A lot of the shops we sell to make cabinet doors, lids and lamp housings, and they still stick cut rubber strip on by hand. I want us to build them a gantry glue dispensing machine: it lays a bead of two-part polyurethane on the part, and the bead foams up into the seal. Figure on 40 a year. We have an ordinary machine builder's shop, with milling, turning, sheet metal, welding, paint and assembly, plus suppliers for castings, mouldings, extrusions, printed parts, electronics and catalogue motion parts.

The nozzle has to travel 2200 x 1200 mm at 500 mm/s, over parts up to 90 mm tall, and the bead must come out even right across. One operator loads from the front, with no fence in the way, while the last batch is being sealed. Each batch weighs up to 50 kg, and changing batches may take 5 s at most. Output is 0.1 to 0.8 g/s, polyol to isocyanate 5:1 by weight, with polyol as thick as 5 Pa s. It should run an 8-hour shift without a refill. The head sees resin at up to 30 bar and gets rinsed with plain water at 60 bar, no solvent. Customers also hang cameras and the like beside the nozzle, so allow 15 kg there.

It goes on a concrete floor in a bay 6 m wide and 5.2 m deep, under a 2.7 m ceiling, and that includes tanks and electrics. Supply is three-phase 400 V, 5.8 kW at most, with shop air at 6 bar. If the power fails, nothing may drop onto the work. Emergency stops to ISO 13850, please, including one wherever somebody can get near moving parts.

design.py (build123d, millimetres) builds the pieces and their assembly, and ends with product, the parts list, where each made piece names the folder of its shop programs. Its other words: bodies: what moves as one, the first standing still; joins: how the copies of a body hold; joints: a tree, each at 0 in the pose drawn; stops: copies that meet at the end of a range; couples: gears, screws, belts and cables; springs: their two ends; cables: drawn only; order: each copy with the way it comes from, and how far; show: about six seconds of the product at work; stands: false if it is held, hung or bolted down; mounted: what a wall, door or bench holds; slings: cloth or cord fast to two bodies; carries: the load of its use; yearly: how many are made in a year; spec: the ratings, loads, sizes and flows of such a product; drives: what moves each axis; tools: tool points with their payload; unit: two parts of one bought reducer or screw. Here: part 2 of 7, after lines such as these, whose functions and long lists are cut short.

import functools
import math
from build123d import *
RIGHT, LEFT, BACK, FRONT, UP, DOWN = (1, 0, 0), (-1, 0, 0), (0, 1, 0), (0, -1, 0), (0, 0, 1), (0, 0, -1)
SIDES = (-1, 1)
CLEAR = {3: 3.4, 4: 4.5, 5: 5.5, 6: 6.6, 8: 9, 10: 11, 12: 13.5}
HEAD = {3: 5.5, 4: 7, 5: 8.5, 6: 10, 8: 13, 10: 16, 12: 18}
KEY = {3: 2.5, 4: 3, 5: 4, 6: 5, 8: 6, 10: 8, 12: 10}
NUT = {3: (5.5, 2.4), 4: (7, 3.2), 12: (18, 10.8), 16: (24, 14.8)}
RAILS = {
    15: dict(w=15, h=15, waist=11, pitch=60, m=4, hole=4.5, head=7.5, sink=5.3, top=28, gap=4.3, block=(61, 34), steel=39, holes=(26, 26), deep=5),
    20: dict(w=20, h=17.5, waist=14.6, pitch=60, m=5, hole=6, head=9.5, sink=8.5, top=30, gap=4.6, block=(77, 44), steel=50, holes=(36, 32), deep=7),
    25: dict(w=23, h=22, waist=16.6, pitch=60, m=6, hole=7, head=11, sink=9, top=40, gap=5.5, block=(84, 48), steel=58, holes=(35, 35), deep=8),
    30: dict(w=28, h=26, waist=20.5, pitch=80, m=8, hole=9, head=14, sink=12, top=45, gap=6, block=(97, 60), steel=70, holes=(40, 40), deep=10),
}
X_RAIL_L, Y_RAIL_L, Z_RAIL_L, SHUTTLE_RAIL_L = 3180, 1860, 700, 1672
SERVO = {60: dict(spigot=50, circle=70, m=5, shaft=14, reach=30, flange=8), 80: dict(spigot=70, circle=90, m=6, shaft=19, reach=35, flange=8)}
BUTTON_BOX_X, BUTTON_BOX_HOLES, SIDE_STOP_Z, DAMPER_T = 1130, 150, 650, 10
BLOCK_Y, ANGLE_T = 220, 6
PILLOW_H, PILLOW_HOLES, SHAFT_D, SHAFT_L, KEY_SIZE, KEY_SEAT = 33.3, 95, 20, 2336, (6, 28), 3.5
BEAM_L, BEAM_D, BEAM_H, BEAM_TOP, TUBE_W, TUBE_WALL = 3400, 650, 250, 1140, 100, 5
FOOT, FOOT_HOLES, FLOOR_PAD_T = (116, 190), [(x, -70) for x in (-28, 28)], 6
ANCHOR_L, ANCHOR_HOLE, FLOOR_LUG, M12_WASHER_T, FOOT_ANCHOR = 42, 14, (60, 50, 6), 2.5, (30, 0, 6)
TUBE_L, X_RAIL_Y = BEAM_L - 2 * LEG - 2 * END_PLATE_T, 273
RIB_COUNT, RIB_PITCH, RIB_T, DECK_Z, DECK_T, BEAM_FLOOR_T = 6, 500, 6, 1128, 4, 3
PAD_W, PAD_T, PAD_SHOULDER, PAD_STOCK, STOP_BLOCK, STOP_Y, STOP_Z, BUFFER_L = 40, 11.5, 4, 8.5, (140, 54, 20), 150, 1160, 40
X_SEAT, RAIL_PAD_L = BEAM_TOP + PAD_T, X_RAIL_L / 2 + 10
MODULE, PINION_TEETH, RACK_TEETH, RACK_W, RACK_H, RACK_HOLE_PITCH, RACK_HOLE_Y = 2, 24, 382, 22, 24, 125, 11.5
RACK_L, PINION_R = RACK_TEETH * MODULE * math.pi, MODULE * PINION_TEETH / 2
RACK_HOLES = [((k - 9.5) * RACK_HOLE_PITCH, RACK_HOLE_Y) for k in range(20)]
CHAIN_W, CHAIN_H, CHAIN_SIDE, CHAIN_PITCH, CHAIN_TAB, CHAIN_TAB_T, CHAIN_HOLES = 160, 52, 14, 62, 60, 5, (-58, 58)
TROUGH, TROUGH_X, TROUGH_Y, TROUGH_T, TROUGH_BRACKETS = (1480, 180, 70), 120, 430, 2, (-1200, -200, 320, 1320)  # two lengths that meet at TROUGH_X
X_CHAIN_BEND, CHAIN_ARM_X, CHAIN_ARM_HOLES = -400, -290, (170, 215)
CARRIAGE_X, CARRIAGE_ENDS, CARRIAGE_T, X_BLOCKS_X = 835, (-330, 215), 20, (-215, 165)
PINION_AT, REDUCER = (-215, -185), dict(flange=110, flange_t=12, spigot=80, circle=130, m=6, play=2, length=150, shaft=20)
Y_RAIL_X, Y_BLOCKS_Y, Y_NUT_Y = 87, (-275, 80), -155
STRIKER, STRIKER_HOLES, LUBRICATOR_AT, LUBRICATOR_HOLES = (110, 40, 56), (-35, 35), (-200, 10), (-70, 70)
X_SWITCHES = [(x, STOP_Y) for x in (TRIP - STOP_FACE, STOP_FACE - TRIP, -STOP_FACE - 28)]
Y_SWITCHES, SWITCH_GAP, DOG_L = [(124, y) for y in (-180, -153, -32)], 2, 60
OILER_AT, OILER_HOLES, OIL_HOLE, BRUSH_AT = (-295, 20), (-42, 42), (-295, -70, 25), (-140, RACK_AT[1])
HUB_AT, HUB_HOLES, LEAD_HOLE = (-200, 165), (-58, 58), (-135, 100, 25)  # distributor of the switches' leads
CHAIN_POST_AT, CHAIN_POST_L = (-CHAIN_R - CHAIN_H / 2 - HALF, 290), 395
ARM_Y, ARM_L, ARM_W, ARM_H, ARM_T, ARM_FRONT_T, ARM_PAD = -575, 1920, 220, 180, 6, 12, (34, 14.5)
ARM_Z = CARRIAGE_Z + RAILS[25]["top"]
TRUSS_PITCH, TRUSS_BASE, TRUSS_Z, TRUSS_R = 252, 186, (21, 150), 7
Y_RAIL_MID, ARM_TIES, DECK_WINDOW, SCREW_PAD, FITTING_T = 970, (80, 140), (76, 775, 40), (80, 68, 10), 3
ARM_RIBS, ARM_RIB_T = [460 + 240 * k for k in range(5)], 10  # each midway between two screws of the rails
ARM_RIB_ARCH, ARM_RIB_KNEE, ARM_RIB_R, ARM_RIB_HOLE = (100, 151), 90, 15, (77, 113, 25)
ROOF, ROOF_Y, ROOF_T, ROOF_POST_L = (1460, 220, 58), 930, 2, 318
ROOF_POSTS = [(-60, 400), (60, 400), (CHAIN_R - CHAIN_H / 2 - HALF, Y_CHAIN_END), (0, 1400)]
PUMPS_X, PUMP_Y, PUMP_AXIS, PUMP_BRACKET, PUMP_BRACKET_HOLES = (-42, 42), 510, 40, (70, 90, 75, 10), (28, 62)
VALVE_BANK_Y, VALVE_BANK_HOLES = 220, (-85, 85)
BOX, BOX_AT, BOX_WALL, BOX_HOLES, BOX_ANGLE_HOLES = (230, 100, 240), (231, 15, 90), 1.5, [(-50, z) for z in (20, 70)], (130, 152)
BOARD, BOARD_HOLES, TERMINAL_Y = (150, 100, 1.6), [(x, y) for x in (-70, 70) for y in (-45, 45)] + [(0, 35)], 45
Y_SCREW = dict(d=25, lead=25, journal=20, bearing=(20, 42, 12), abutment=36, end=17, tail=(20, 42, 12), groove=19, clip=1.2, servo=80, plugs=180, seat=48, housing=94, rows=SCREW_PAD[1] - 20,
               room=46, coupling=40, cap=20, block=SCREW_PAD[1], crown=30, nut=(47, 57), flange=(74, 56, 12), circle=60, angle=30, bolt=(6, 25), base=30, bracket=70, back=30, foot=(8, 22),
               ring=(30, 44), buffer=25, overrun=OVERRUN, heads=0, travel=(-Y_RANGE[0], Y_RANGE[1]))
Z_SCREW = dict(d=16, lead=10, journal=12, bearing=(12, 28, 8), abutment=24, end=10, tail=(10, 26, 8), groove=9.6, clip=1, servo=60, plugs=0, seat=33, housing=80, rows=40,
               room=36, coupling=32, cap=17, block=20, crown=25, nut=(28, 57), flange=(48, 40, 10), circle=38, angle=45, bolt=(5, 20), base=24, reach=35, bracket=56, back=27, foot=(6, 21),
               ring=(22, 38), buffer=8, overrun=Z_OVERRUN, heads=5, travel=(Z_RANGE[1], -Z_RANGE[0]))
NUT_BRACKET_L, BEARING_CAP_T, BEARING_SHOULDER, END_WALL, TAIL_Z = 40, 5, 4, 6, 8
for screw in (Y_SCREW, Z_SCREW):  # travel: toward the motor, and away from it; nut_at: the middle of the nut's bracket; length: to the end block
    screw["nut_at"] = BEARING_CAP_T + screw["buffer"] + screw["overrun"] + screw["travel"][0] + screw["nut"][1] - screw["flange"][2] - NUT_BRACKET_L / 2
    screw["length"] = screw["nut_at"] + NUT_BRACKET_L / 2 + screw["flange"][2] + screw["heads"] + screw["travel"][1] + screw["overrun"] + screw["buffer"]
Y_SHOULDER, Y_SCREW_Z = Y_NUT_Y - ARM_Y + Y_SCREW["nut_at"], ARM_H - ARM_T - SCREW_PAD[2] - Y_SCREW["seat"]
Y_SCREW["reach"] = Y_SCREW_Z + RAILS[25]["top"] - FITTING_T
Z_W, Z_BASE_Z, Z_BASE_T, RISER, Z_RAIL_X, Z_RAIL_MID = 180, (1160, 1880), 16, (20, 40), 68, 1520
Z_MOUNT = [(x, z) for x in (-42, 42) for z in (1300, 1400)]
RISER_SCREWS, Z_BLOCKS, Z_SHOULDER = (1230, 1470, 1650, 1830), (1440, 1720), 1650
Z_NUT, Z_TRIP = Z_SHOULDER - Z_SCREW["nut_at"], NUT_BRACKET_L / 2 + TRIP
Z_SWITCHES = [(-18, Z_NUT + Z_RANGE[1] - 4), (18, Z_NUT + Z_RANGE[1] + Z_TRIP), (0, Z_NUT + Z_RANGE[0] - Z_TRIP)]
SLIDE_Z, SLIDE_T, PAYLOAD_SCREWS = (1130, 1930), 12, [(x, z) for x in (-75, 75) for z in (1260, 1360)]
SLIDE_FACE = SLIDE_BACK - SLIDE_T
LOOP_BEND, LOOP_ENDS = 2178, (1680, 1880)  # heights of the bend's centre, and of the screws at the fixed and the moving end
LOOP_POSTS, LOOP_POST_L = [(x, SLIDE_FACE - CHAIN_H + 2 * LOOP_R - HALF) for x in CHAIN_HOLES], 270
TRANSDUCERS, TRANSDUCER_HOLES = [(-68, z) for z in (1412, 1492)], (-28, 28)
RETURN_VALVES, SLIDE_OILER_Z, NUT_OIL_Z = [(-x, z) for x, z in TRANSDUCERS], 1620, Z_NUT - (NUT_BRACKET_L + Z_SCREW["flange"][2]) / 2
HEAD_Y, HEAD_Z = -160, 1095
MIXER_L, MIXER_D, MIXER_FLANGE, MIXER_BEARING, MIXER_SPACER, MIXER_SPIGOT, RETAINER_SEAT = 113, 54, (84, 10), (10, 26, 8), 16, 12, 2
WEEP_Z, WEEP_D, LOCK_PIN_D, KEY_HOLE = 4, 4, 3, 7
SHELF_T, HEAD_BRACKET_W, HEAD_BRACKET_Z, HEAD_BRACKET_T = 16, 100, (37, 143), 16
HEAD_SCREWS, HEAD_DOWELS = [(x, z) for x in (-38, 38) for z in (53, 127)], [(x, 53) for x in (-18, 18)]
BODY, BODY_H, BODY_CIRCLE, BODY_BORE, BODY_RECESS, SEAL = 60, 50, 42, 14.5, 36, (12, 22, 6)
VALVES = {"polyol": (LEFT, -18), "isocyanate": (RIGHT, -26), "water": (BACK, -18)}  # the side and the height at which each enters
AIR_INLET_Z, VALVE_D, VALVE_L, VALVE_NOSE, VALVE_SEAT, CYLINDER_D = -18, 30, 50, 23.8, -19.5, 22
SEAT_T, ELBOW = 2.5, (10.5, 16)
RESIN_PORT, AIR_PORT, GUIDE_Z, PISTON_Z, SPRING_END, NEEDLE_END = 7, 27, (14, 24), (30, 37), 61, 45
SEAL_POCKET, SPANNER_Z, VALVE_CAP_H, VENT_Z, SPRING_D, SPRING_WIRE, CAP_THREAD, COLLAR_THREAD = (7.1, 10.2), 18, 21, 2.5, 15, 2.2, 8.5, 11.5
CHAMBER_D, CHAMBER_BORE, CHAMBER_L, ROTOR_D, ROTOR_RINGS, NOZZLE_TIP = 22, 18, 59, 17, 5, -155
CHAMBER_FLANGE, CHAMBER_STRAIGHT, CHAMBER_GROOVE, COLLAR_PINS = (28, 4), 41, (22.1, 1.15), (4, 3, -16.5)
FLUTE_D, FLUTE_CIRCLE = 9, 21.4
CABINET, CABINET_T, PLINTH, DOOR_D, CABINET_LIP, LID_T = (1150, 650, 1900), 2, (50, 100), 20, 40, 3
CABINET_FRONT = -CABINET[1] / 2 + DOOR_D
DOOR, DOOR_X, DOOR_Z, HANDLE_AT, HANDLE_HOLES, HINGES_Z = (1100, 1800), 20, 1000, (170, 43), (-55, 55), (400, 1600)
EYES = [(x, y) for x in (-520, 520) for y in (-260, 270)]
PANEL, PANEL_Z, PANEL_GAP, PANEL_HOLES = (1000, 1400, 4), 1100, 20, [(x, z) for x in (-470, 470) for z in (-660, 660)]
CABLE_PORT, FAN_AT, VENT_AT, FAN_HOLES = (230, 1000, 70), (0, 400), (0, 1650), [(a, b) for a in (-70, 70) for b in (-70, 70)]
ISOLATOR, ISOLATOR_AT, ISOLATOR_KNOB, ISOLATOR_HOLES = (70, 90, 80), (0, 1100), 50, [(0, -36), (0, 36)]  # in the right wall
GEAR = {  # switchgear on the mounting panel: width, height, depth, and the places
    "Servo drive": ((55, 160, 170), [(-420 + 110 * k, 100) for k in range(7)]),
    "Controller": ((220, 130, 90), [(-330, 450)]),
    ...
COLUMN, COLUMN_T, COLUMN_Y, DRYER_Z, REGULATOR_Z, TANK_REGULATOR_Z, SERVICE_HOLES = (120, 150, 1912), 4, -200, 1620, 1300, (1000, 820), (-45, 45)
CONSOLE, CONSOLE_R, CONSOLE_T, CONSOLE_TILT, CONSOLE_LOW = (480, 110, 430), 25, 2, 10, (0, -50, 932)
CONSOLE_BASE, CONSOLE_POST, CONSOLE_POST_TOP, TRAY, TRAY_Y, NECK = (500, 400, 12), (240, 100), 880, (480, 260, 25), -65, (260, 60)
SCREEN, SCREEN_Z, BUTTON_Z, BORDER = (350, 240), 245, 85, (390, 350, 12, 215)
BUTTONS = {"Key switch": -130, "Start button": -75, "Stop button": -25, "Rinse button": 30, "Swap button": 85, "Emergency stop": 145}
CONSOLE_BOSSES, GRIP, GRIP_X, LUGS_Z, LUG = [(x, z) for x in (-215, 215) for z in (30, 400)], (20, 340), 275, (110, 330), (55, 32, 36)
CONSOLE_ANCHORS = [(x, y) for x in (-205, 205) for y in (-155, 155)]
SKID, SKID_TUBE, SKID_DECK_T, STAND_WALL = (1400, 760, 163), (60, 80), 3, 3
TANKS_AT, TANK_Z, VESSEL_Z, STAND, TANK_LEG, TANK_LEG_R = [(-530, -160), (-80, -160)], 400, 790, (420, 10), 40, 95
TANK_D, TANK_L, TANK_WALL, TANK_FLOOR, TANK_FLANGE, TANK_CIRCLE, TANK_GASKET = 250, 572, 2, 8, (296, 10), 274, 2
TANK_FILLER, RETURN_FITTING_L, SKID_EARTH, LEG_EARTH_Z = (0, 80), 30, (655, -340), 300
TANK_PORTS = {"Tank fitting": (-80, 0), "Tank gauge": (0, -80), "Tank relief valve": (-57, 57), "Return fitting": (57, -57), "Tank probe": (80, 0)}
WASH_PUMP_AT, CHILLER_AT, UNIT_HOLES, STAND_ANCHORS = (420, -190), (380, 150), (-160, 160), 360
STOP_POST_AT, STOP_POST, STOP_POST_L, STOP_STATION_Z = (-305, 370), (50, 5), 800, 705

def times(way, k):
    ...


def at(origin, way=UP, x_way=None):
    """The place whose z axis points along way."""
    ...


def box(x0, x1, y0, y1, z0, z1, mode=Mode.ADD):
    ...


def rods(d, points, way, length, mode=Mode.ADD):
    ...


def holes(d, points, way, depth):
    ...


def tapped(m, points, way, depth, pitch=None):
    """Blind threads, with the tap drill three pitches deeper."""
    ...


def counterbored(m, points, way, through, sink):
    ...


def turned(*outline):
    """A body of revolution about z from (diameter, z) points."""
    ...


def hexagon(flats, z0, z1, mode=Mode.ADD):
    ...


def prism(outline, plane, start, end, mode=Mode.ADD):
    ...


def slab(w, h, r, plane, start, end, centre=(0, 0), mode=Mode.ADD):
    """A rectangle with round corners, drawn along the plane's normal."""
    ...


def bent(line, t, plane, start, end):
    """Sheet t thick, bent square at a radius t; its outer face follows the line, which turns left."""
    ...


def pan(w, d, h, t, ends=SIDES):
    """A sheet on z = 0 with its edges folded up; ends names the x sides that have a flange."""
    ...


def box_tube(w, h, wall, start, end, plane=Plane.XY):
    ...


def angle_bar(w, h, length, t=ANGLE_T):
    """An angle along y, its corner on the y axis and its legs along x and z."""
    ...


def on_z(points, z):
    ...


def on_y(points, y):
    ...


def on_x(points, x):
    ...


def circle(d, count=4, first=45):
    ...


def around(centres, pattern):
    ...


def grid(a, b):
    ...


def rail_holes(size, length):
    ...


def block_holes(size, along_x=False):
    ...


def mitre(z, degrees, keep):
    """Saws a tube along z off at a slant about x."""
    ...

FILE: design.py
def make_floor_pad():
    with BuildPart() as pad:
        slab(FOOT[0] + 10, FOOT[1], 8, Plane.XY, 0, FLOOR_PAD_T)
        holes(ANCHOR_HOLE, [(FOOT_HOLES[1][0], s * FOOT_HOLES[1][1], 0) for s in SIDES], UP, FLOOR_PAD_T)  # turned round, it serves the other hand
    return pad.part


def make_floor_lug():
    """The origin lies under its hole."""
    length, w, t = FLOOR_LUG
    with BuildPart() as lug:
        box(w / 2 - length, w / 2, -w / 2, w / 2, 0, t)
        fillet(lug.edges().filter_by(Axis.Z).group_by(Axis.X)[-1], 8)
        holes(ANCHOR_HOLE, [(0, 0, 0)], UP, t)
    return lug.part


def seat_bar(length, w, t, m, places, edge):
    """A bar along x with a row of threads, and a shoulder at y = edge. It is welded on with stock; the seats of a frame are then milled together."""
    with BuildPart() as bar:
        Box(length, w, t, align=(Align.CENTER, Align.CENTER, Align.MIN))
        box(-length / 2, length / 2, edge, w / 2, t, t + PAD_SHOULDER)
        holes(m, [(x, 0, t) for x in places], DOWN, t)
    return bar.part


def make_rail_pad():
    """Two lengths to a rail, as the longest table takes 2440: the beam is moved on once, and clocked in on the seat that is done."""
    return seat_bar(RAIL_PAD_L, PAD_W, PAD_T, RAILS[30]["m"], rail_holes(30, RAIL_PAD_L), RAILS[30]["w"] / 2)


def make_rack_pad():
    return seat_bar(round(RACK_L) + 20, 30, X_SEAT - DECK_Z, 6, [x for x, _ in RACK_HOLES], RACK_W - MODULE - RACK_HOLE_Y)


def make_stop_block():
    """Carries an X buffer, and is the dog of the X switches; its long foot spreads a crash over the deck."""
    length, h, t = STOP_BLOCK
    with BuildPart() as block:
        prism([(0, 0), (length, 0), (length, 12), (80, h), (0, h)], Plane.XY, -t / 2, t / 2)
        tapped(8, [(0, STOP_Z - DECK_Z, 0)], RIGHT, 17)
    return block.part


def make_trough():
    length, w, h = TROUGH
    with BuildPart() as trough:
        bent([(-w / 2, h), (-w / 2, 0), (w / 2, 0), (w / 2, h)], TROUGH_T, Plane.YZ, -length, 0)
        holes(CLEAR[6], [(CHAIN_TAB / 2 - TROUGH_X, y, 0) for y in CHAIN_HOLES], UP, TROUGH_T)
    return trough.part


def make_trough_bracket():
    reach = TROUGH_Y + TROUGH[1] / 2 - X_RAIL_Y - TUBE_W / 2
    with BuildPart() as bracket:
        prism([(0, 0), (0, -58), (reach, -15), (reach, 0)], Plane.XY, 0, RIB_T)
    return bracket.part


# ---------------------------------------------------------------- carriage and arm

def foot_holes(screw):
    return grid(2 * screw["foot"][1], 20)


def end_block_rows(screw):
    return sorted({10, screw["block"] - 10})


def housing_holes(screw):
    """The threads in the seats of the motor housing and of the end block, as (x, z)."""
    rows = [(s * screw["rows"] - screw["housing"]) / 2 for s in (1, -1)] + [screw["length"] + z for z in end_block_rows(screw)]
    return [(s * screw["base"], z) for s in SIDES for z in rows]


X_BLOCK_HOLES = around([(x, s * X_RAIL_Y) for x in X_BLOCKS_X for s in SIDES], block_holes(30, True))
Y_BLOCK_HOLES = around([(s * Y_RAIL_X, y) for s in SIDES for y in Y_BLOCKS_Y], block_holes(25))
Y_NUT_HOLES = around([(0, Y_NUT_Y)], foot_holes(Y_SCREW))


def make_carriage_plate():
    """Steel, for stiffness: with the plates levelled to it, the nozzle strays 0.25 over the Y travel."""
    t = CARRIAGE_T
    with BuildPart() as plate:
        slab(CARRIAGE_ENDS[1] - CARRIAGE_ENDS[0], BEAM_D, 4, Plane.XY, -t, 0, centre=(sum(CARRIAGE_ENDS) / 2, 0))
        holes(CLEAR[8], on_z(X_BLOCK_HOLES + Y_NUT_HOLES, 0), DOWN, t)
        holes(CLEAR[6], on_z(Y_BLOCK_HOLES, 0), DOWN, t)
        holes(REDUCER["spigot"] + REDUCER["play"], on_z([PINION_AT], 0), DOWN, t)  # the play sets the pinion's backlash
        holes(8, [(x, STOP_Y, 0) for x in STRIKER_HOLES], DOWN, t)
        holes(6, on_z(around([PINION_AT], circle(REDUCER["circle"])) + around([OILER_AT], [(0, y) for y in OILER_HOLES]), 0), DOWN, t)
        holes(10, on_z([BRUSH_AT], 0), DOWN, t)
        holes(6, on_z(around([LUBRICATOR_AT], [(0, y) for y in LUBRICATOR_HOLES]) + [(CHAIN_ARM_X, y) for y in CHAIN_ARM_HOLES], 0), DOWN, t)
        holes(6, on_z(around([HUB_AT], [(0, y) for y in HUB_HOLES]), 0), DOWN, t)
        holes(LEAD_HOLE[2], on_z([LEAD_HOLE[:2], OIL_HOLE[:2]], 0), DOWN, t)
        holes(12, on_z(X_SWITCHES + Y_SWITCHES, 0), DOWN, t)
        holes(CLEAR[12], on_z([CHAIN_POST_AT], 0), DOWN, t)
    return plate.part


def make_striker():
    w, d, h = STRIKER
    with BuildPart() as block:
        box(-w / 2, w / 2, -d / 2, d / 2, 0, h)
        counterbored(8, [(x, 0, 0) for x in STRIKER_HOLES], UP, h, h - CARRIAGE_T)
    return block.part


def make_chain_arm():
    near, far = CHAIN_ARM_HOLES[0] - 20, TROUGH_Y + CHAIN_W / 2
    with BuildPart() as plate:
        slab(CHAIN_TAB - 2, far - near, 6, Plane.XY, 0, ARM_T, centre=(0, (near + far) / 2))
        holes(CLEAR[6], [(0, y, 0) for y in (*CHAIN_ARM_HOLES, *(TROUGH_Y + y for y in CHAIN_HOLES))], UP, ARM_T)
    return plate.part


def make_arm_side():
    """The truss: x runs along the arm, y is its height."""
    low, high = TRUSS_Z
    with BuildPart() as side:
        with BuildSketch() as truss:
            with Locations((ARM_FRONT_T, 0)):
                Rectangle(ARM_L - ARM_FRONT_T - ARM_T, ARM_H, align=Align.MIN)
            with BuildSketch(mode=Mode.SUBTRACT) as windows:
                for k in range(-6, 7):
                    x, (base, tip) = ARM_L / 2 + k * TRUSS_PITCH / 2, (high - 12, low - 12) if k % 2 else (low, high)
                    Polygon(*[(x - TRUSS_BASE / 2, base), (x + TRUSS_BASE / 2, base), (x, tip)][:: -1 if k % 2 else 1], align=None)
                for s in SIDES:  # half windows at the ends
                    x = ARM_L / 2 + s * (3.5 * TRUSS_PITCH + 30)
                    Polygon(*[(x, high - 12), (x - s * (TRUSS_BASE / 2 + 22), high - 12), (x - s * 22, low), (x, low)][::s], align=None)
                fillet(windows.vertices(), TRUSS_R)
        extrude(amount=ARM_T)
        holes(6, [(y, ARM_H - 20, 0) for y in BOX_ANGLE_HOLES], UP, ARM_T)
    return side.part


ARM_INSIDE = ARM_W / 2 - ARM_T
PUMP_FEET = [(x, PUMP_Y + y) for x in PUMPS_X for y in PUMP_BRACKET_HOLES]


def make_arm_deck():
    with BuildPart() as deck:
        box(-ARM_INSIDE, ARM_INSIDE, ARM_FRONT_T, ARM_L - ARM_T, 0, ARM_T)
        holes(CLEAR[12], on_z(ROOF_POSTS + LOOP_POSTS, 0), UP, ARM_T)
        holes(DECK_WINDOW[2], [(*DECK_WINDOW[:2], 0)], UP, ARM_T)
        holes(6, on_z(PUMP_FEET + [(x, VALVE_BANK_Y) for x in VALVE_BANK_HOLES], 0), UP, ARM_T)
        holes(14, [(x, Y_SHOULDER - z, 0) for x, z in housing_holes(Y_SCREW)], UP, ARM_T)  # the heads sink in, and bear on the pads
    return deck.part


def make_arm_pad():
    return seat_bar(Y_RAIL_L + 20, *ARM_PAD, RAILS[25]["m"], rail_holes(25, Y_RAIL_L), RAILS[25]["w"] / 2)


def make_screw_pad():
    """Seats a bearing block of the Y screw, and is milled with the arm's pads; its wide holes let the block be set sideways."""
    w, length, t = SCREW_PAD
    with BuildPart() as pad:
        Box(w, length, t, align=(Align.CENTER, Align.CENTER, Align.MIN))
        holes(7.5, on_z(grid(2 * Y_SCREW["base"], length - 20), 0), UP, t)
    return pad.part


def make_fitting_plate():
    """Lies under the Y nut's bracket, and is ground to the gap that is measured at assembly."""
    with BuildPart() as plate:
        slab(Y_SCREW["bracket"], NUT_BRACKET_L, 2, Plane.XY, 0, FITTING_T)
        holes(CLEAR[8], on_z(foot_holes(Y_SCREW), 0), UP, FITTING_T)
    return plate.part


def make_arm_front():
    with BuildPart() as plate:
        box(-ARM_W / 2, ARM_W / 2, 0, ARM_H, 0, ARM_FRONT_T)
        holes(8, [(x, z - ARM_Z, 0) for x, z in Z_MOUNT], UP, ARM_FRONT_T)
        slab(26, 2 * (Z_SWITCHES[2][1] - ARM_Z + 13), 12, Plane.XY, 0, ARM_FRONT_T, mode=Mode.SUBTRACT)  # clears the lower limit switch of Z
    return plate.part


def make_arm_rear():
    with BuildPart() as plate:
        box(-ARM_W / 2, ARM_W / 2, 0, ARM_H, 0, ARM_T)
        slab(120, 100, 20, Plane.XY, 0, ARM_T, centre=(0, ARM_H / 2), mode=Mode.SUBTRACT)  # cools the Y motor
    return plate.part


def make_arm_tie():
    with BuildPart() as plate:
        box(-ARM_INSIDE, ARM_INSIDE, ARM_PAD[1] + 30, ARM_H - ARM_T, 0, ARM_T)
        slab(130, 70, 25, Plane.XY, 0, ARM_T, centre=(0, 105), mode=Mode.SUBTRACT)
    return plate.part


def make_arm_rib():
    """Keeps the open truss square: it stands on both rail pads, and arches over the way of the Y nut."""
    (w, top), (pad_w, foot), (x, z, d) = ARM_RIB_ARCH, ARM_PAD, ARM_RIB_HOLE
    half = [(w / 2, top), (w / 2, ARM_RIB_KNEE), (ARM_INSIDE - pad_w, foot), (ARM_INSIDE, foot), (ARM_INSIDE, ARM_H - ARM_T)]
    with BuildPart() as rib:
        with BuildSketch() as arch:
            Polygon(*half, *[(-u, v) for u, v in half[::-1]], align=None)
            fillet(arch.vertices().filter_by_position(Axis.Y, ARM_RIB_KNEE + 1, top), ARM_RIB_R)
        extrude(amount=ARM_RIB_T)
        holes(d, [(s * x, z, 0) for s in SIDES], UP, ARM_RIB_T)  # the Y motor's cables pass through the right one
    return rib.part


def make_switch_dog():
    with BuildPart() as dog:
        box(0, 24, -DOG_L / 2, DOG_L / 2, 0, ARM_T)
    return dog.part


def make_roof():
    """Lies upside down here."""
    length, w, h = ROOF
    with BuildPart() as roof:
        bent([(-w / 2, h), (-w / 2, 0), (w / 2, 0), (w / 2, h)], ROOF_T, Plane.XZ, -length / 2, length / 2)
        holes(CLEAR[12], [(-x, y - ROOF_Y, 0) for x, y in ROOF_POSTS], UP, ROOF_T)
    return roof.part


def make_pump_bracket():
    """Holds a pump and its gearmotor in line; the origin lies on their axis, in the pump's face."""
    w, length, h, wall = PUMP_BRACKET
    servo = SERVO[60]
    with BuildPart() as bracket:
        box(-w / 2, w / 2, 0, length, -PUMP_AXIS, h - PUMP_AXIS)
        box(-w / 2, w / 2, wall, length - wall, wall - PUMP_AXIS, h, Mode.SUBTRACT)
        holes(servo["spigot"] + 0.3, [(0, 0, 0)], BACK, length)
        holes(servo["m"], on_y(circle(servo["circle"]), 0), BACK, wall)
        holes(servo["m"], on_y(circle(servo["circle"]), length), FRONT, wall)
        holes(CLEAR[6], [(0, y, -PUMP_AXIS) for y in PUMP_BRACKET_HOLES], UP, wall)
    return bracket.part


BOX_ANGLE_Z = BOX_AT[2] + 45
BOX_ANGLE_BACK = BOX_AT[1] + BOX[1]


def make_box_angle():
    """Holds the junction box beside the arm: x points away from the arm, z backwards."""
    with BuildPart() as angle:
        angle_bar(100, 65, 80)
        holes(6, [(BOX_AT[0] + x - ARM_W / 2, BOX_ANGLE_Z - BOX_AT[2] - z, ANGLE_T) for x, z in BOX_HOLES], DOWN, ANGLE_T)
        holes(CLEAR[6], [(0, BOX_ANGLE_Z - ARM_H + 20, y - BOX_ANGLE_BACK) for y in BOX_ANGLE_HOLES], RIGHT, ANGLE_T)
    return angle.part


def make_valve_board():
    with BuildPart() as board:
        box(-BOARD[0] / 2, BOARD[0] / 2, -BOARD[1] / 2, BOARD[1] / 2, 0, BOARD[2])
        holes(3.2, on_z(BOARD_HOLES, 0), UP, BOARD[2])
    return board.part


# ---------------------------------------------------------------- ball screw sets of Y and Z

def coupling_z(screw):
    return bearings_end(screw) - LOCKNUT_L - 4


def motor_housing(axis, screw):
    """Holds the servo, and the pair of angular-contact bearings, which stands 0.2 proud so that the cap clamps it."""
    servo, half, length = SERVO[screw["servo"]], screw["servo"] / 2, screw["housing"]
    _, outer, width = screw["bearing"]
    with BuildPart() as housing:
        box(-half, half, -screw["seat"], half, -length, -0.2)
        holes(outer, [(0, 0, 0)], DOWN, 2 * width)
        holes(screw["abutment"], [(0, 0, 0)], DOWN, length)
        holes(screw["room"], [(0, 0, -length)], UP, length - 2 * width - BEARING_SHOULDER)  # a socket reaches the locknut through this room
        holes(servo["spigot"] + 0.3, [(0, 0, -length)], UP, 4)
        holes(KEY_HOLE, [(-x, half, coupling_z(screw) - z) for x, _, z in hub_screws(f"{axis} coupling")], FRONT, half)  # a key reaches each of the coupling's screws
        tapped(servo["m"], on_z(circle(servo["circle"]), -length), UP, 12)
        tapped(4, on_z(grid(2 * screw["cap"], 2 * screw["cap"]), 0), DOWN, 9)
        tapped(6, on_y([p for p in housing_holes(screw) if p[1] < 0], -screw["seat"]), BACK, 13)
    return housing.part


def bearing_cap(screw):
    with BuildPart() as cap:
        slab(2 * screw["cap"] + 14, 2 * screw["cap"] + 14, 6, Plane.XY, 0, BEARING_CAP_T)
        holes(screw["abutment"], [(0, 0, 0)], UP, BEARING_CAP_T)
        holes(CLEAR[4], on_z(grid(2 * screw["cap"], 2 * screw["cap"]), 0), UP, BEARING_CAP_T)
    return cap.part


def end_block(screw):
    """Its front wall takes the buffer's blow, 4 kN on Y; the tail bearing floats behind it."""
    half, length = screw["servo"] / 2, screw["block"]
    with BuildPart() as block:
        box(-half, half, -screw["seat"], screw["crown"], 0, length)
        holes(screw["d"] + 2, [(0, 0, 0)], UP, END_WALL)
        holes(screw["tail"][1], [(0, 0, END_WALL)], UP, length - END_WALL)
        tapped(6, [(s * screw["base"], -screw["seat"], z) for s in SIDES for z in end_block_rows(screw)], BACK, 13)
    return block.part


def nut_holes(screw):
    r, a = screw["circle"] / 2, math.radians(screw["angle"])
    return grid(2 * r * math.cos(a), 2 * r * math.sin(a))


def nut_bracket(screw):
    half, (m, bolt_l) = screw["bracket"] / 2, screw["bolt"]
    with BuildPart() as bracket:
        box(-half, half, -screw["back"], screw["reach"], -NUT_BRACKET_L / 2, NUT_BRACKET_L / 2)
        holes(screw["nut"][0] + 0.3, [(0, 0, -NUT_BRACKET_L / 2)], UP, NUT_BRACKET_L)
        tapped(m, on_z(nut_holes(screw), NUT_BRACKET_L / 2), DOWN, bolt_l - screw["flange"][2] + 2)
        tapped(screw["foot"][0], on_y(foot_holes(screw), screw["reach"]), FRONT, 2 * screw["foot"][0] + 2)
    return bracket.part


def make_y_motor_housing():
    return motor_housing("Y", Y_SCREW)


def make_y_bearing_cap():
    return bearing_cap(Y_SCREW)


def make_y_end_block():
    return end_block(Y_SCREW)


def make_y_nut_bracket():
    return nut_bracket(Y_SCREW)


def make_z_motor_housing():
    return motor_housing("Z", Z_SCREW)


def make_z_bearing_cap():
    return bearing_cap(Z_SCREW)


def make_z_end_block():
    return end_block(Z_SCREW)


def make_z_nut_bracket():
    return nut_bracket(Z_SCREW)


# ---------------------------------------------------------------- Z unit: plates lie with x across, y up and z to the front

Z_BLOCKS_AT = [(s * Z_RAIL_X, z) for s in SIDES for z in Z_BLOCKS]
Z_HOUSING_HOLES = [(x, Z_SHOULDER - z) for x, z in housing_holes(Z_SCREW)]
RISER_HOLES = [(s * Z_RAIL_X, z) for s in SIDES for z in RISER_SCREWS]


def make_z_base():
    t = Z_BASE_T
    with BuildPart() as base:
        slab(Z_W, Z_BASE_Z[1] - Z_BASE_Z[0], 5, Plane.XY, 0, t, centre=(0, sum(Z_BASE_Z) / 2))
        counterbored(8, on_z(Z_MOUNT, t), DOWN, t, 8)
        counterbored(6, on_z(Z_HOUSING_HOLES + RISER_HOLES, 0), UP, t, 6.5)
        holes(12, on_z(Z_SWITCHES, 0), UP, t)
    return base.part


def make_z_riser():
    w, h = RISER
    with BuildPart() as bar:
        box(-w / 2, w / 2, *Z_BASE_Z, 0, h)
        tapped(6, [(0, z, 0) for z in RISER_SCREWS], UP, 13)
        tapped(4, [(0, Z_RAIL_MID + z, h) for z in rail_holes(15, Z_RAIL_L)], DOWN, 9)
    return bar.part


def make_z_slide():
    t = SLIDE_T
    with BuildPart() as slide:
        slab(Z_W, SLIDE_Z[1] - SLIDE_Z[0], 5, Plane.XY, 0, t, centre=(0, sum(SLIDE_Z) / 2))
        counterbored(4, on_z(around(Z_BLOCKS_AT, block_holes(15)), t), DOWN, t, 4.5)
        counterbored(6, on_z(around([(0, Z_NUT)], foot_holes(Z_SCREW)), t), DOWN, t, 6.5)
        holes(8, on_z(around([(0, HEAD_Z)], HEAD_SCREWS), 0), UP, t)
        holes(6, on_z(around([(0, HEAD_Z)], HEAD_DOWELS), 0), UP, t)
        holes(8, on_z(PAYLOAD_SCREWS, 0), UP, t)  # M8, for what the customer hangs beside the nozzle
        holes(5, on_z(around(TRANSDUCERS + RETURN_VALVES, [(0, z) for z in TRANSDUCER_HOLES]) + [(x, LOOP_ENDS[1]) for x in CHAIN_HOLES], 0), UP, t)
        holes(5, [(x, SLIDE_OILER_Z, 0) for x in OILER_HOLES], UP, t)
        holes(10, [(0, NUT_OIL_Z, 0)], UP, t)  # for the nut's oil line
    return slide.part


# ---------------------------------------------------------------- mixing head

SHELF_TOP = MIXER_L - MIXER_FLANGE[1]
BEARINGS_TOP = MIXER_SPIGOT + 2 * MIXER_BEARING[2] + MIXER_SPACER
HEAD_BACK = SLIDE_FACE - HEAD_Y
LOCK_PIN_Z, MIXER_COUPLING_Z, MIXER_SHAFT_TOP = BEARINGS_TOP + 12.5, BEARINGS_TOP + 17, BEARINGS_TOP + 34


def mixer_key_holes():
    """In line with the coupling's two screws, as (x, z)."""
    return [(-x, MIXER_COUPLING_Z + z) for x, _, z in hub_screws("Mixer coupling")]


def make_head_bracket():
    face, low, half = HEAD_BACK - HEAD_BRACKET_T, SHELF_TOP - SHELF_T, HEAD_BRACKET_W / 2
    with BuildPart() as bracket:
        box(-half, half, face, HEAD_BACK, *HEAD_BRACKET_Z)
        box(-half, half, -44, face, low, SHELF_TOP)
        holes(MIXER_D + 0.3, [(0, 0, low)], UP, SHELF_T)
        holes(5, on_z(circle(SERVO[60]["circle"]), low), UP, SHELF_T)
        holes(CLEAR[8], on_y(HEAD_SCREWS, face), BACK, HEAD_BRACKET_T)
        holes(6, on_y(HEAD_DOWELS, face), BACK, HEAD_BRACKET_T)
        holes(KEY_HOLE, on_y(mixer_key_holes()[1:], 0), FRONT, face + half)
    return bracket.part


def make_mixer_housing():
    seat, (flange, _), pilot = MIXER_BEARING[1], MIXER_FLANGE, SERVO[60]["spigot"] + 0.3
    with BuildPart() as housing:
        turned((seat + 1, 0), (MIXER_D - 1, 0), (MIXER_D, 0.5), (MIXER_D, SHELF_TOP), (flange, SHELF_TOP), (flange, MIXER_L), (pilot, MIXER_L), (pilot, MIXER_L - 4),
               (36, MIXER_L - 4), (36, BEARINGS_TOP + 4), (22, BEARINGS_TOP + 4), (22, BEARINGS_TOP), (seat, BEARINGS_TOP), (seat, 0.5))
        holes(CLEAR[5], on_z(circle(SERVO[60]["circle"]), MIXER_L), DOWN, MIXER_FLANGE[1])
        tapped(4, on_z(circle(BODY_CIRCLE), 0), UP, 10)
        holes(KEY_HOLE, on_y(mixer_key_holes(), 0), FRONT, MIXER_D / 2)
        holes(LOCK_PIN_D + 1, [(0, 0, LOCK_PIN_Z)], FRONT, MIXER_D / 2)  # a pin locks the shaft while the rotor is undone
        holes(WEEP_D, [(0, -MIXER_D / 2, WEEP_Z)], BACK, MIXER_D)  # what passes the seal runs out here, below the bearings
    return housing.part


ROTOR_TOP = -30


def mixer_shaft(stock):
    """M6 for the rotor, a hardened and ground land for the lip seal, two bearings, M10 x 0.75 for their nut, a hole for the locking pin, and the coupling's end."""
    d, land, top, end = MIXER_BEARING[0], SEAL[0] + 2 * stock, BEARINGS_TOP, MIXER_SHAFT_TOP
    with BuildPart() as shaft:
        turned((0, ROTOR_TOP - 12), (4.6, ROTOR_TOP - 12), (6, ROTOR_TOP - 11.3), (6, ROTOR_TOP - 2), (4.6, ROTOR_TOP - 2), (4.6, ROTOR_TOP), (SEAL[0] - 1, ROTOR_TOP), (land, ROTOR_TOP + 1 + 2 * stock),
               (land, MIXER_SPIGOT), (d, MIXER_SPIGOT), (d, top + 7.5), (d - 1, top + 8), (8, top + 8), (8, end - 0.5), (7, end), (0, end))
        holes(LOCK_PIN_D, [(0, -d / 2, LOCK_PIN_Z)], BACK, d)
    return shaft.part


def make_mixer_shaft():
    return mixer_shaft(0)


def ring(bore, outer, width):
    with BuildPart() as part:
        turned((bore, 0), (outer, 0), (outer, width), (bore, width))
    return part.part


def make_inner_spacer():
    return ring(MIXER_BEARING[0] + 0.2, 14, MIXER_SPACER)


def make_outer_spacer():
    return ring(22, MIXER_BEARING[1] - 0.2, MIXER_SPACER)


def make_seal_retainer():
    """Centres the body in the housing, holds the bearings in, and backs the lip seal; its room drains through the groove to the housing's weep holes."""
    d, top, low, high = MIXER_BEARING[1] - 0.1, MIXER_SPIGOT, WEEP_Z - WEEP_D / 2, WEEP_Z + WEEP_D / 2
    with BuildPart() as retainer:
        turned((13, -RETAINER_SEAT), (d, -RETAINER_SEAT), (d, low), (d - 2, low), (d - 2, high), (d, high), (d, top - 0.5), (d - 1, top), (22, top), (22, top - 1), (18, top - 1), (18, low), (13, low))
        holes(WEEP_D - 1, [(0, -d / 2, WEEP_Z)], BACK, d)
    return retainer.part


def make_head_body():
    half = BODY / 2
    with BuildPart() as body:
        box(-half, half, -half, half, -BODY_H, 0)
        holes(MIXER_BEARING[1], [(0, 0, 0)], DOWN, RETAINER_SEAT)
        holes(SEAL[1], [(0, 0, 0)], DOWN, RETAINER_SEAT + SEAL[2])
        holes(BODY_BORE, [(0, 0, 0)], DOWN, BODY_H)
        holes(30, [(0, 0, -BODY_H)], UP, COLLAR_THREAD)  # M30 x 1.5
        holes(28.5, [(0, 0, -BODY_H)], UP, BODY_H - BODY_RECESS)
        counterbored(4, on_z(circle(BODY_CIRCLE), -BODY_H), UP, BODY_H, 8)
        for way, z in VALVES.values():
            mouth = [Vector(way) * half + Vector(0, 0, z)]
            tapped(14, mouth, times(way, -1), 12, 1)
            holes(10, mouth, times(way, -1), half - 3)
        tapped(8, [(0, -half, AIR_INLET_Z)], BACK, 9, 1)
        holes(3, [(0, -half, AIR_INLET_Z)], BACK, half - 3)
    return body.part


def make_mixer_rotor():
    """Rings that four flutes cut into teeth."""
    core, first, step = SEAL[0], 12, 6
    teeth = [(d, -first - step * k - z) for k in range(ROTOR_RINGS) for d, z in ((core, 0), (ROTOR_D, 0), (ROTOR_D, 3), (core, 3))]
    last = teeth[-1][1]
    with BuildPart() as rotor:
        turned((0, 0), (core, 0), *teeth, (core, last - 4), (3, last - 8), (0, last - 8))
        holes(FLUTE_D, on_z(circle(FLUTE_CIRCLE), -first), DOWN, step * ROTOR_RINGS)
        tapped(6, [(0, 0, 0)], DOWN, 14)
    return rotor.part


def make_mixing_chamber():
    """The origin lies in its top face, which seats metal to metal round the O-ring's recess; the outlet is tapped M6 for the nozzle."""
    straight, (flange, t), (groove, deep) = CHAMBER_STRAIGHT, CHAMBER_FLANGE, CHAMBER_GROOVE
    with BuildPart() as chamber:
        turned((CHAMBER_BORE, -deep), (groove, -deep), (groove, 0), (flange, 0), (flange, -t), (CHAMBER_D, -t), (CHAMBER_D, -straight - 4), (10, 7 - CHAMBER_L), (10, -CHAMBER_L),
               (6, -CHAMBER_L), (6, 8 - CHAMBER_L), (5, 8 - CHAMBER_L), (5, -straight - 3.9), (CHAMBER_BORE, -straight))
    return chamber.part


def make_chamber_collar():
    """M30 x 1.5, with a knurled rim and holes for a pin spanner: 25 Nm give 4 kN, against 2.3 kN at 60 bar."""
    d, deep, z = COLLAR_PINS
    with BuildPart() as collar:
        turned((CHAMBER_D + 0.3, 0), (28, 0), (30, -1), (30, -9), (27.6, -9), (27.6, -12), (36, -12), (36, -21), (34, -22), (CHAMBER_D + 0.3, -22))
        for s in SIDES:
            holes(d, [(0, s * 18, z)], (0, -s, 0), deep)
    return collar.part

def make_valve_body():
    """The nose, M14 x 1, reaches the chamber's wall; resin enters at the lower port and air at the upper, with the needle's seal between them."""
    r, (pocket, floor), (low, high) = VALVE_D / 2, SEAL_POCKET, GUIDE_Z
    with BuildPart() as body:
        turned((1.5, -VALVE_NOSE), (9, -VALVE_NOSE), (9.94, 0.5 - VALVE_NOSE), (9.94, -11), (12.6, -11), (14, -10.3), (14, -2), (12.6, -2), (12.6, 0), (VALVE_D, 0),
               (VALVE_D, VALVE_L), (26, VALVE_L), (26, VALVE_L - CAP_THREAD), (25, VALVE_L - CAP_THREAD), (25, VALVE_L - 11), (CYLINDER_D + 1, VALVE_L - 11), (CYLINDER_D, VALVE_L - 12),
               (CYLINDER_D, high), (10, high), (10, low + 2.5), (9, low + 2.5), (9, low), (pocket, low), (pocket, floor), (6, floor), (6, VALVE_SEAT - SEAT_T), (1.5, VALVE_SEAT - SEAT_T))
        tapped(8, [(0, r, RESIN_PORT)], FRONT, 6, 1)
        with Locations(at((0, r - 9, RESIN_PORT), FRONT)):
            Cone(3.5, 0, 2.1, align=(Align.CENTER, Align.CENTER, Align.MIN), mode=Mode.SUBTRACT)  # the drill's point
        holes(3, [(0, r, RESIN_PORT)], FRONT, r)
        holes(5, [(0, r, AIR_PORT)], FRONT, r - 8)
        holes(5, [(0, -r, SPANNER_Z)], BACK, 4)  # for a pin spanner
    return body.part


GUIDE_PINS = [(0, -3), (0, 3)]


def make_needle_guide():
    """M10 x 1, turned by a two-pin key; it holds the needle's seal in its pocket."""
    h = GUIDE_Z[1] - GUIDE_Z[0]
    with BuildPart() as guide:
        turned((3.05, 0), (8.7, 0), (8.7, 3.4), (10, 4), (10, h), (3.05, h))
        holes(1.2, on_z(GUIDE_PINS, h), DOWN, 2.5)
    return guide.part


def valve_needle(stock):
    """Its hardened cone of 90 degrees is ground, and lapped to the carbide seat; the tail, M3, goes into the piston with thread sealant."""
    seat = VALVE_SEAT - stock
    with BuildPart() as needle:
        turned((0, seat - 0.75), (1, seat - 0.75), (3, seat + 0.25), (3, NEEDLE_END - 0.4), (2.2, NEEDLE_END), (0, NEEDLE_END))
    return needle.part


def make_valve_needle():
    return valve_needle(0)


def make_valve_piston():
    d, h = CYLINDER_D - 0.1, PISTON_Z[1] - PISTON_Z[0]
    with BuildPart() as piston:
        turned((3, 0), (d - 1, 0), (d, 0.5), (d, 2.5), (19.5, 2.5), (19.5, 4.5), (d, 4.5), (d, h), (3, h))
    return piston.part


def make_valve_spring():
    return ring(SPRING_D - 2 * SPRING_WIRE, SPRING_D, SPRING_END - PISTON_Z[1])


def make_valve_cap():
    """M26 x 1; the screw in its neck sets the needle's lift."""
    seat, room = SPRING_END - VALVE_L, SPRING_D + 1
    with BuildPart() as cap:
        turned((room, -7), (24.6, -7), (26, -6.3), (26, -2), (24.6, -2), (24.6, 0), (VALVE_D, 0), (VALVE_D, 5), (22, 5), (22, VALVE_CAP_H), (6, VALVE_CAP_H), (6, seat), (room, seat))
        holes(3, [(0, -VALVE_D / 2, VENT_Z)], BACK, VALVE_D / 2)  # vents the spring's room, and takes a pin spanner
    return cap.part


# ---------------------------------------------------------------- cabinet

CABINET_LOW, CABINET_HIGH = PLINTH[1] + LID_T, CABINET[2] - LID_T


def make_cabinet_shell():
    x, back = CABINET[0] / 2, CABINET[1] / 2
    with BuildPart() as shell:
        bent([(x - CABINET_LIP, CABINET_FRONT), (x, CABINET_FRONT), (x, back), (-x, back), (-x, CABINET_FRONT), (CABINET_LIP + DOOR_X - x, CABINET_FRONT)], CABINET_T, Plane.XY, CABINET_LOW, CABINET_HIGH)
        holes(CABLE_PORT[2], on_x([CABLE_PORT[:2]], -x), RIGHT, CABINET_T)
        holes(120, on_x([FAN_AT, VENT_AT], x), LEFT, CABINET_T)
        holes(ISOLATOR_KNOB + 2, on_x([ISOLATOR_AT], x), LEFT, CABINET_T)
        holes(CLEAR[4], on_x(around([FAN_AT, VENT_AT], FAN_HOLES) + around([ISOLATOR_AT], ISOLATOR_HOLES), x), LEFT, CABINET_T)
    return shell.part


def cabinet_lid(ports):
    with BuildPart() as lid:
        slab(CABINET[0], CABINET[1] - DOOR_D, 2 * CABINET_T, Plane.XY, 0, LID_T, centre=(0, DOOR_D / 2))
        for d, place in ports:
            holes(d, [(*place, 0)], UP, LID_T)
    return lid.part


FLOOR_PORTS = [(-300, 100), (0, 100)]  # for the cables to table, console and tanks; for the mains gland, M25


def make_cabinet_roof():
    return cabinet_lid([(CLEAR[12], place) for place in EYES])


def make_cabinet_floor():
    return cabinet_lid(zip((CABLE_PORT[2], 25.5), FLOOR_PORTS))


def make_plinth_tube():
    with BuildPart() as tube:
        box_tube(*PLINTH, STAND_WALL, 0, CABINET[0])
    return tube.part


def make_cabinet_door():
    with BuildPart() as door:
        pan(*DOOR, DOOR_D, CABINET_T)
        holes(CLEAR[5], [(HANDLE_AT[0], -HANDLE_AT[1] - z, 0) for z in HANDLE_HOLES], UP, CABINET_T)
        holes(12, [(HANDLE_AT[0], -HANDLE_AT[1], 0)], UP, CABINET_T)  # for the handle's spindle
    return door.part


def gear_holes(name):
    return [(0, s * (GEAR[name][0][1] / 2 + 7)) for s in SIDES]


def make_mounting_panel():
    with BuildPart() as panel:
        slab(*PANEL[:2], 6, Plane.XY, 0, PANEL[2])
        holes(CLEAR[8], on_z(PANEL_HOLES, 0), UP, PANEL[2])
        holes(4, on_z([p for name, (_, places) in GEAR.items() for p in around(places, gear_holes(name))], 0), UP, PANEL[2])
    return panel.part


def make_panel_boss():
    return ring(8, 30, PANEL_GAP)


def make_service_column():
    w, d, h = COLUMN
    with BuildPart() as column:
        bent([(0, d / 2), (-w, d / 2), (-w, -d / 2), (0, -d / 2)], COLUMN_T, Plane.XY, 0, h)
        holes(4, [(-w, 35, z + u) for z in (DRYER_Z, REGULATOR_Z) for u in SERVICE_HOLES], RIGHT, COLUMN_T)
        holes(4, [(-w / 2, d / 2, z + u) for z in TANK_REGULATOR_Z for u in SERVICE_HOLES], FRONT, COLUMN_T)
    return column.part


def make_column_cap():
    with BuildPart() as cap:
        slab(*COLUMN[:2], 2 * COLUMN_T, Plane.XY, 0, LID_T, centre=(-COLUMN[0] / 2, 0))
    return cap.part


# ---------------------------------------------------------------- console: its housing lies with x across, y up and z to the back

CONSOLE_PORT, CONSOLE_PORT_Z, POST_PORT, CONSOLE_SOLE = 40, CONSOLE[1] / 2 - 4, (60, 25), (420, 100, 8)
LUG_Z = 40


def make_console_base():
    with BuildPart() as base:
        slab(*CONSOLE_BASE[:2], 40, Plane.XY, 0, CONSOLE_BASE[2])
        holes(ANCHOR_HOLE, on_z(CONSOLE_ANCHORS, 0), UP, CONSOLE_BASE[2])
    return base.part


def make_console_post():
    with BuildPart() as post:
        box_tube(*CONSOLE_POST, STAND_WALL, 0, CONSOLE_POST_TOP - CONSOLE_BASE[2])
        holes(POST_PORT[1], [(0, CONSOLE_POST[1] / 2, POST_PORT[0])], FRONT, STAND_WALL)
    return post.part


def make_keyboard_tray():
    with BuildPart() as tray:
        pan(*TRAY, CONSOLE_T)
        holes(CONSOLE_PORT, [(0, -TRAY_Y, 0)], UP, CONSOLE_T)
    return tray.part


NECK_L = CONSOLE_LOW[2] + CONSOLE_LOW[1] * math.tan(math.radians(CONSOLE_TILT)) - CONSOLE_POST_TOP - CONSOLE_T


def make_console_neck():
    with BuildPart() as neck:
        box_tube(*NECK, STAND_WALL, 0, 2 * NECK_L)
        mitre(NECK_L, -CONSOLE_TILT, Keep.BOTTOM)
    return neck.part


def make_console_frame():
    """One strip, bent four times, with its seam on top."""
    w, d, h = CONSOLE
    with BuildPart() as frame:
        slab(w, h, CONSOLE_R, Plane.XY, 0, d, centre=(0, h / 2))
        slab(w - 2 * CONSOLE_T, h - 2 * CONSOLE_T, CONSOLE_R - CONSOLE_T, Plane.XY, 0, d, centre=(0, h / 2), mode=Mode.SUBTRACT)
        box(-0.25, 0.25, h - CONSOLE_T, h, 0, d, Mode.SUBTRACT)
        holes(CONSOLE_PORT, [(0, 0, CONSOLE_PORT_Z)], BACK, CONSOLE_T)
        holes(CLEAR[6], [(-w / 2, z, LUG_Z) for z in LUGS_Z], RIGHT, w)
    return frame.part


def make_console_sole():
    """Lies in the frame's floor, and leads a push on the screen into the neck."""
    w, d, t = CONSOLE_SOLE
    with BuildPart() as sole:
        box(-w / 2, w / 2, -LID_T - d, -LID_T, 0, t)
        holes(CONSOLE_PORT, [(0, -CONSOLE_PORT_Z, 0)], UP, t)
    return sole.part


def console_plate(play):
    w, _, h = CONSOLE
    slab(w - 2 * CONSOLE_T - play, h - 2 * CONSOLE_T - play, CONSOLE_R - CONSOLE_T, Plane.XY, 0, LID_T, centre=(0, h / 2))


SCREEN_HOLES = around([(0, SCREEN_Z)], grid(SCREEN[0] - 14, SCREEN[1] - 14))


def make_console_front():
    with BuildPart() as front:
        console_plate(0)
        slab(SCREEN[0] - 34, SCREEN[1] - 34, 3, Plane.XY, 0, LID_T, centre=(0, SCREEN_Z), mode=Mode.SUBTRACT)
        holes(CLEAR[4], on_z(SCREEN_HOLES, 0), UP, LID_T)
        holes(22.5, [(-x, BUTTON_Z, 0) for x in BUTTONS.values()], UP, LID_T)  # IEC 60947-5-1, 22 mm
    return front.part


def make_console_back():
    with BuildPart() as back:
        console_plate(1)
        holes(CLEAR[5], on_z(CONSOLE_BOSSES, 0), UP, LID_T)
    return back.part


def make_console_boss():
    length = CONSOLE[1] - 2 * LID_T
    with BuildPart() as boss:
        rods(12, [(0, 0, 0)], UP, length)
        tapped(5, [(0, 0, length)], DOWN, 12)
    return boss.part


def make_grip():
    d, length = GRIP
    with BuildPart() as grip:
        turned((0, 0), (d - 4, 0), (d, 2), (d, length - 2), (d - 4, length), (0, length))
    return grip.part


def make_grip_lug():
    """The origin lies on the grip's axis; a set screw holds the grip."""
    length, w, h = LUG
    foot = CONSOLE[0] / 2 - GRIP_X
    with BuildPart() as lug:
        box(foot, foot + length, -w / 2, w / 2, -h / 2, h / 2)
        holes(GRIP[0] + 0.5, [(0, 0, -h / 2)], UP, h)
        tapped(6, [(foot, 0, 0)], RIGHT, 12)
        holes(5, [(0, w / 2, 0)], FRONT, w / 2)
    return lug.part


# ---------------------------------------------------------------- tanks and their stands

SKID_LOW = SKID[2] - SKID_DECK_T - SKID_TUBE[1]


def stand_tube(w, h, length):
    with BuildPart() as tube:
        box_tube(w, h, STAND_WALL, 0, length)
    return tube.part


def make_skid_rail():
    return stand_tube(*SKID_TUBE, SKID[0] - 2 * SKID_TUBE[0])


def make_skid_cross():
    return stand_tube(*SKID_TUBE, SKID[1] - 2 * SKID_TUBE[0])


def make_skid_post():
    return stand_tube(SKID_TUBE[0], SKID_TUBE[0], SKID[2] - SKID_DECK_T)


def make_skid_deck():
    with BuildPart() as deck:
        slab(*SKID[:2], 5, Plane.XY, 0, SKID_DECK_T)
        holes(CLEAR[6], on_z(around([WASH_PUMP_AT, CHILLER_AT], [(x, 0) for x in UNIT_HOLES]), 0), UP, SKID_DECK_T)
    return deck.part


def make_tank_leg():
    return stand_tube(TANK_LEG, TANK_LEG, TANK_Z - SKID[2])


def make_vessel_leg():
    return stand_tube(TANK_LEG, TANK_LEG, VESSEL_Z - STAND[1])


def make_vessel_foot():
    with BuildPart() as foot:
        rods(STAND[0], [(0, 0, 0)], UP, STAND[1])
        holes(ANCHOR_HOLE, on_z(circle(STAND_ANCHORS, 3, 60), 0), UP, STAND[1])
    return foot.part


def make_stop_post():
    w, t = STOP_POST
    with BuildPart() as post:
        prism([(0, 0), (w, 0), (w, t), (t, t), (t, w), (0, w)], Plane.XY, 0, STOP_POST_L)
        holes(CLEAR[6], [(w / 2, 0, STOP_STATION_Z + s * BUTTON_BOX_HOLES / 2) for s in SIDES], BACK, t)
    return post.part


def make_tank_floor():
    """100 MPa at the relief valve's 3.5 bar."""
    with BuildPart() as floor:
        rods(TANK_D + 4, [(0, 0, 0)], UP, TANK_FLOOR)
        holes(12, [(0, 0, 0)], UP, TANK_FLOOR)
    return floor.part


def make_tank_shell():
    """Rolled, with a welded seam."""
    with BuildPart() as shell:
        turned((TANK_D - 2 * TANK_WALL, 0), (TANK_D, 0), (TANK_D, TANK_L), (TANK_D - 2 * TANK_WALL, TANK_L))
    return shell.part


def make_tank_flange():
    d, t = TANK_FLANGE
    with BuildPart() as flange:
        turned((TANK_D - 10, 0), (d, 0), (d, t), (TANK_D - 10, t))
        holes(8, on_z(circle(TANK_CIRCLE, 6, 0), 0), UP, t)
    return flange.part


def make_tank_lid():
    d, t = TANK_FLANGE
    with BuildPart() as lid:
        rods(d, [(0, 0, 0)], UP, t)
        holes(CLEAR[8], on_z(circle(TANK_CIRCLE, 6, 0), 0), UP, t)
        holes(20, [(0, 0, 0)], UP, t)
        holes(12, on_z(TANK_PORTS.values(), 0), UP, t)
        holes(26, on_z([TANK_FILLER], 0), UP, t)
    return lid.part


# ---------------------------------------------------------------- standard parts

@functools.cache
def screw_shape(kind, m, length):
    """ISO 4762 cap, ISO 7380 button, ISO 10642 countersunk and ISO 4026 set screws; ISO 4017 bolts."""
    top = {"Screw": m, "Button screw": 0.55 * m, "Bolt": 10}.get(kind, 0)
    head = {
        "Screw": [(m, 0), (HEAD.get(m, m), 0), (HEAD.get(m, m), 0.9 * m), (0.9 * HEAD.get(m, m), m), (0, m)],
        "Button screw": [(m, 0), (1.75 * m, 0), (1.75 * m, 0.1 * m), (1.4 * m, 0.36 * m), (0.8 * m, top), (0, top)],
        "Countersunk screw": [(m, -0.62 * m), (2.24 * m, 0), (0, 0)],
    }.get(kind, [(m, 0), (0, 0)])
    with BuildPart() as screw:
        turned((0, -length), (m, -length), *head)
        if kind == "Bolt":
            hexagon(NUT[m][0], 0, top)
        else:
            hexagon(KEY[m] if kind == "Screw" else 0.55 * m, top - 0.45 * m, top, Mode.SUBTRACT)
    return screw.part


def nut(m, flats, high):
    with BuildPart() as part:
        hexagon(flats, 0, high)
        holes(m, [(0, 0, 0)], UP, high)
    return part.part


def pin(d, length):
    with BuildPart() as part:
        turned((0, 0), (d - 1.2, 0), (d, 0.6), (d, length - 0.6), (d - 1.2, length), (0, length))
    return part.part


HAMMER = (16, 7.8, 4.2, 1.6)  # length, width, thickness, neck


def hammer_nut(m):
    length, w, t, neck = HAMMER
    with BuildPart() as part:
        half = [(w / 2, neck), (w / 2, 0), (length / 2, 0), (length / 2, 1.8 - t), (length / 2 - 1.8, -t)]
        prism([*half, *[(-y, z) for y, z in half[::-1]]], Plane.YZ, -w / 2, w / 2)
        holes(m, [(0, 0, neck)], DOWN, neck + t)
    return part.part


def bearing_inner(bore, outer, width):
    return ring(bore, bore + 0.32 * (outer - bore), width)


def bearing_outer(bore, outer, width):
    return ring(bore + 0.32 * (outer - bore) + 0.4, outer, width)


def o_ring(bore, cord):
    with BuildPart() as seal:
        Torus((bore + cord) / 2, cord / 2)
    return seal.part


def make_key():
    w, length = KEY_SIZE
    with BuildPart() as key:
        with BuildSketch():
            SlotOverall(length, w)
        extrude(amount=w)
    return key.part
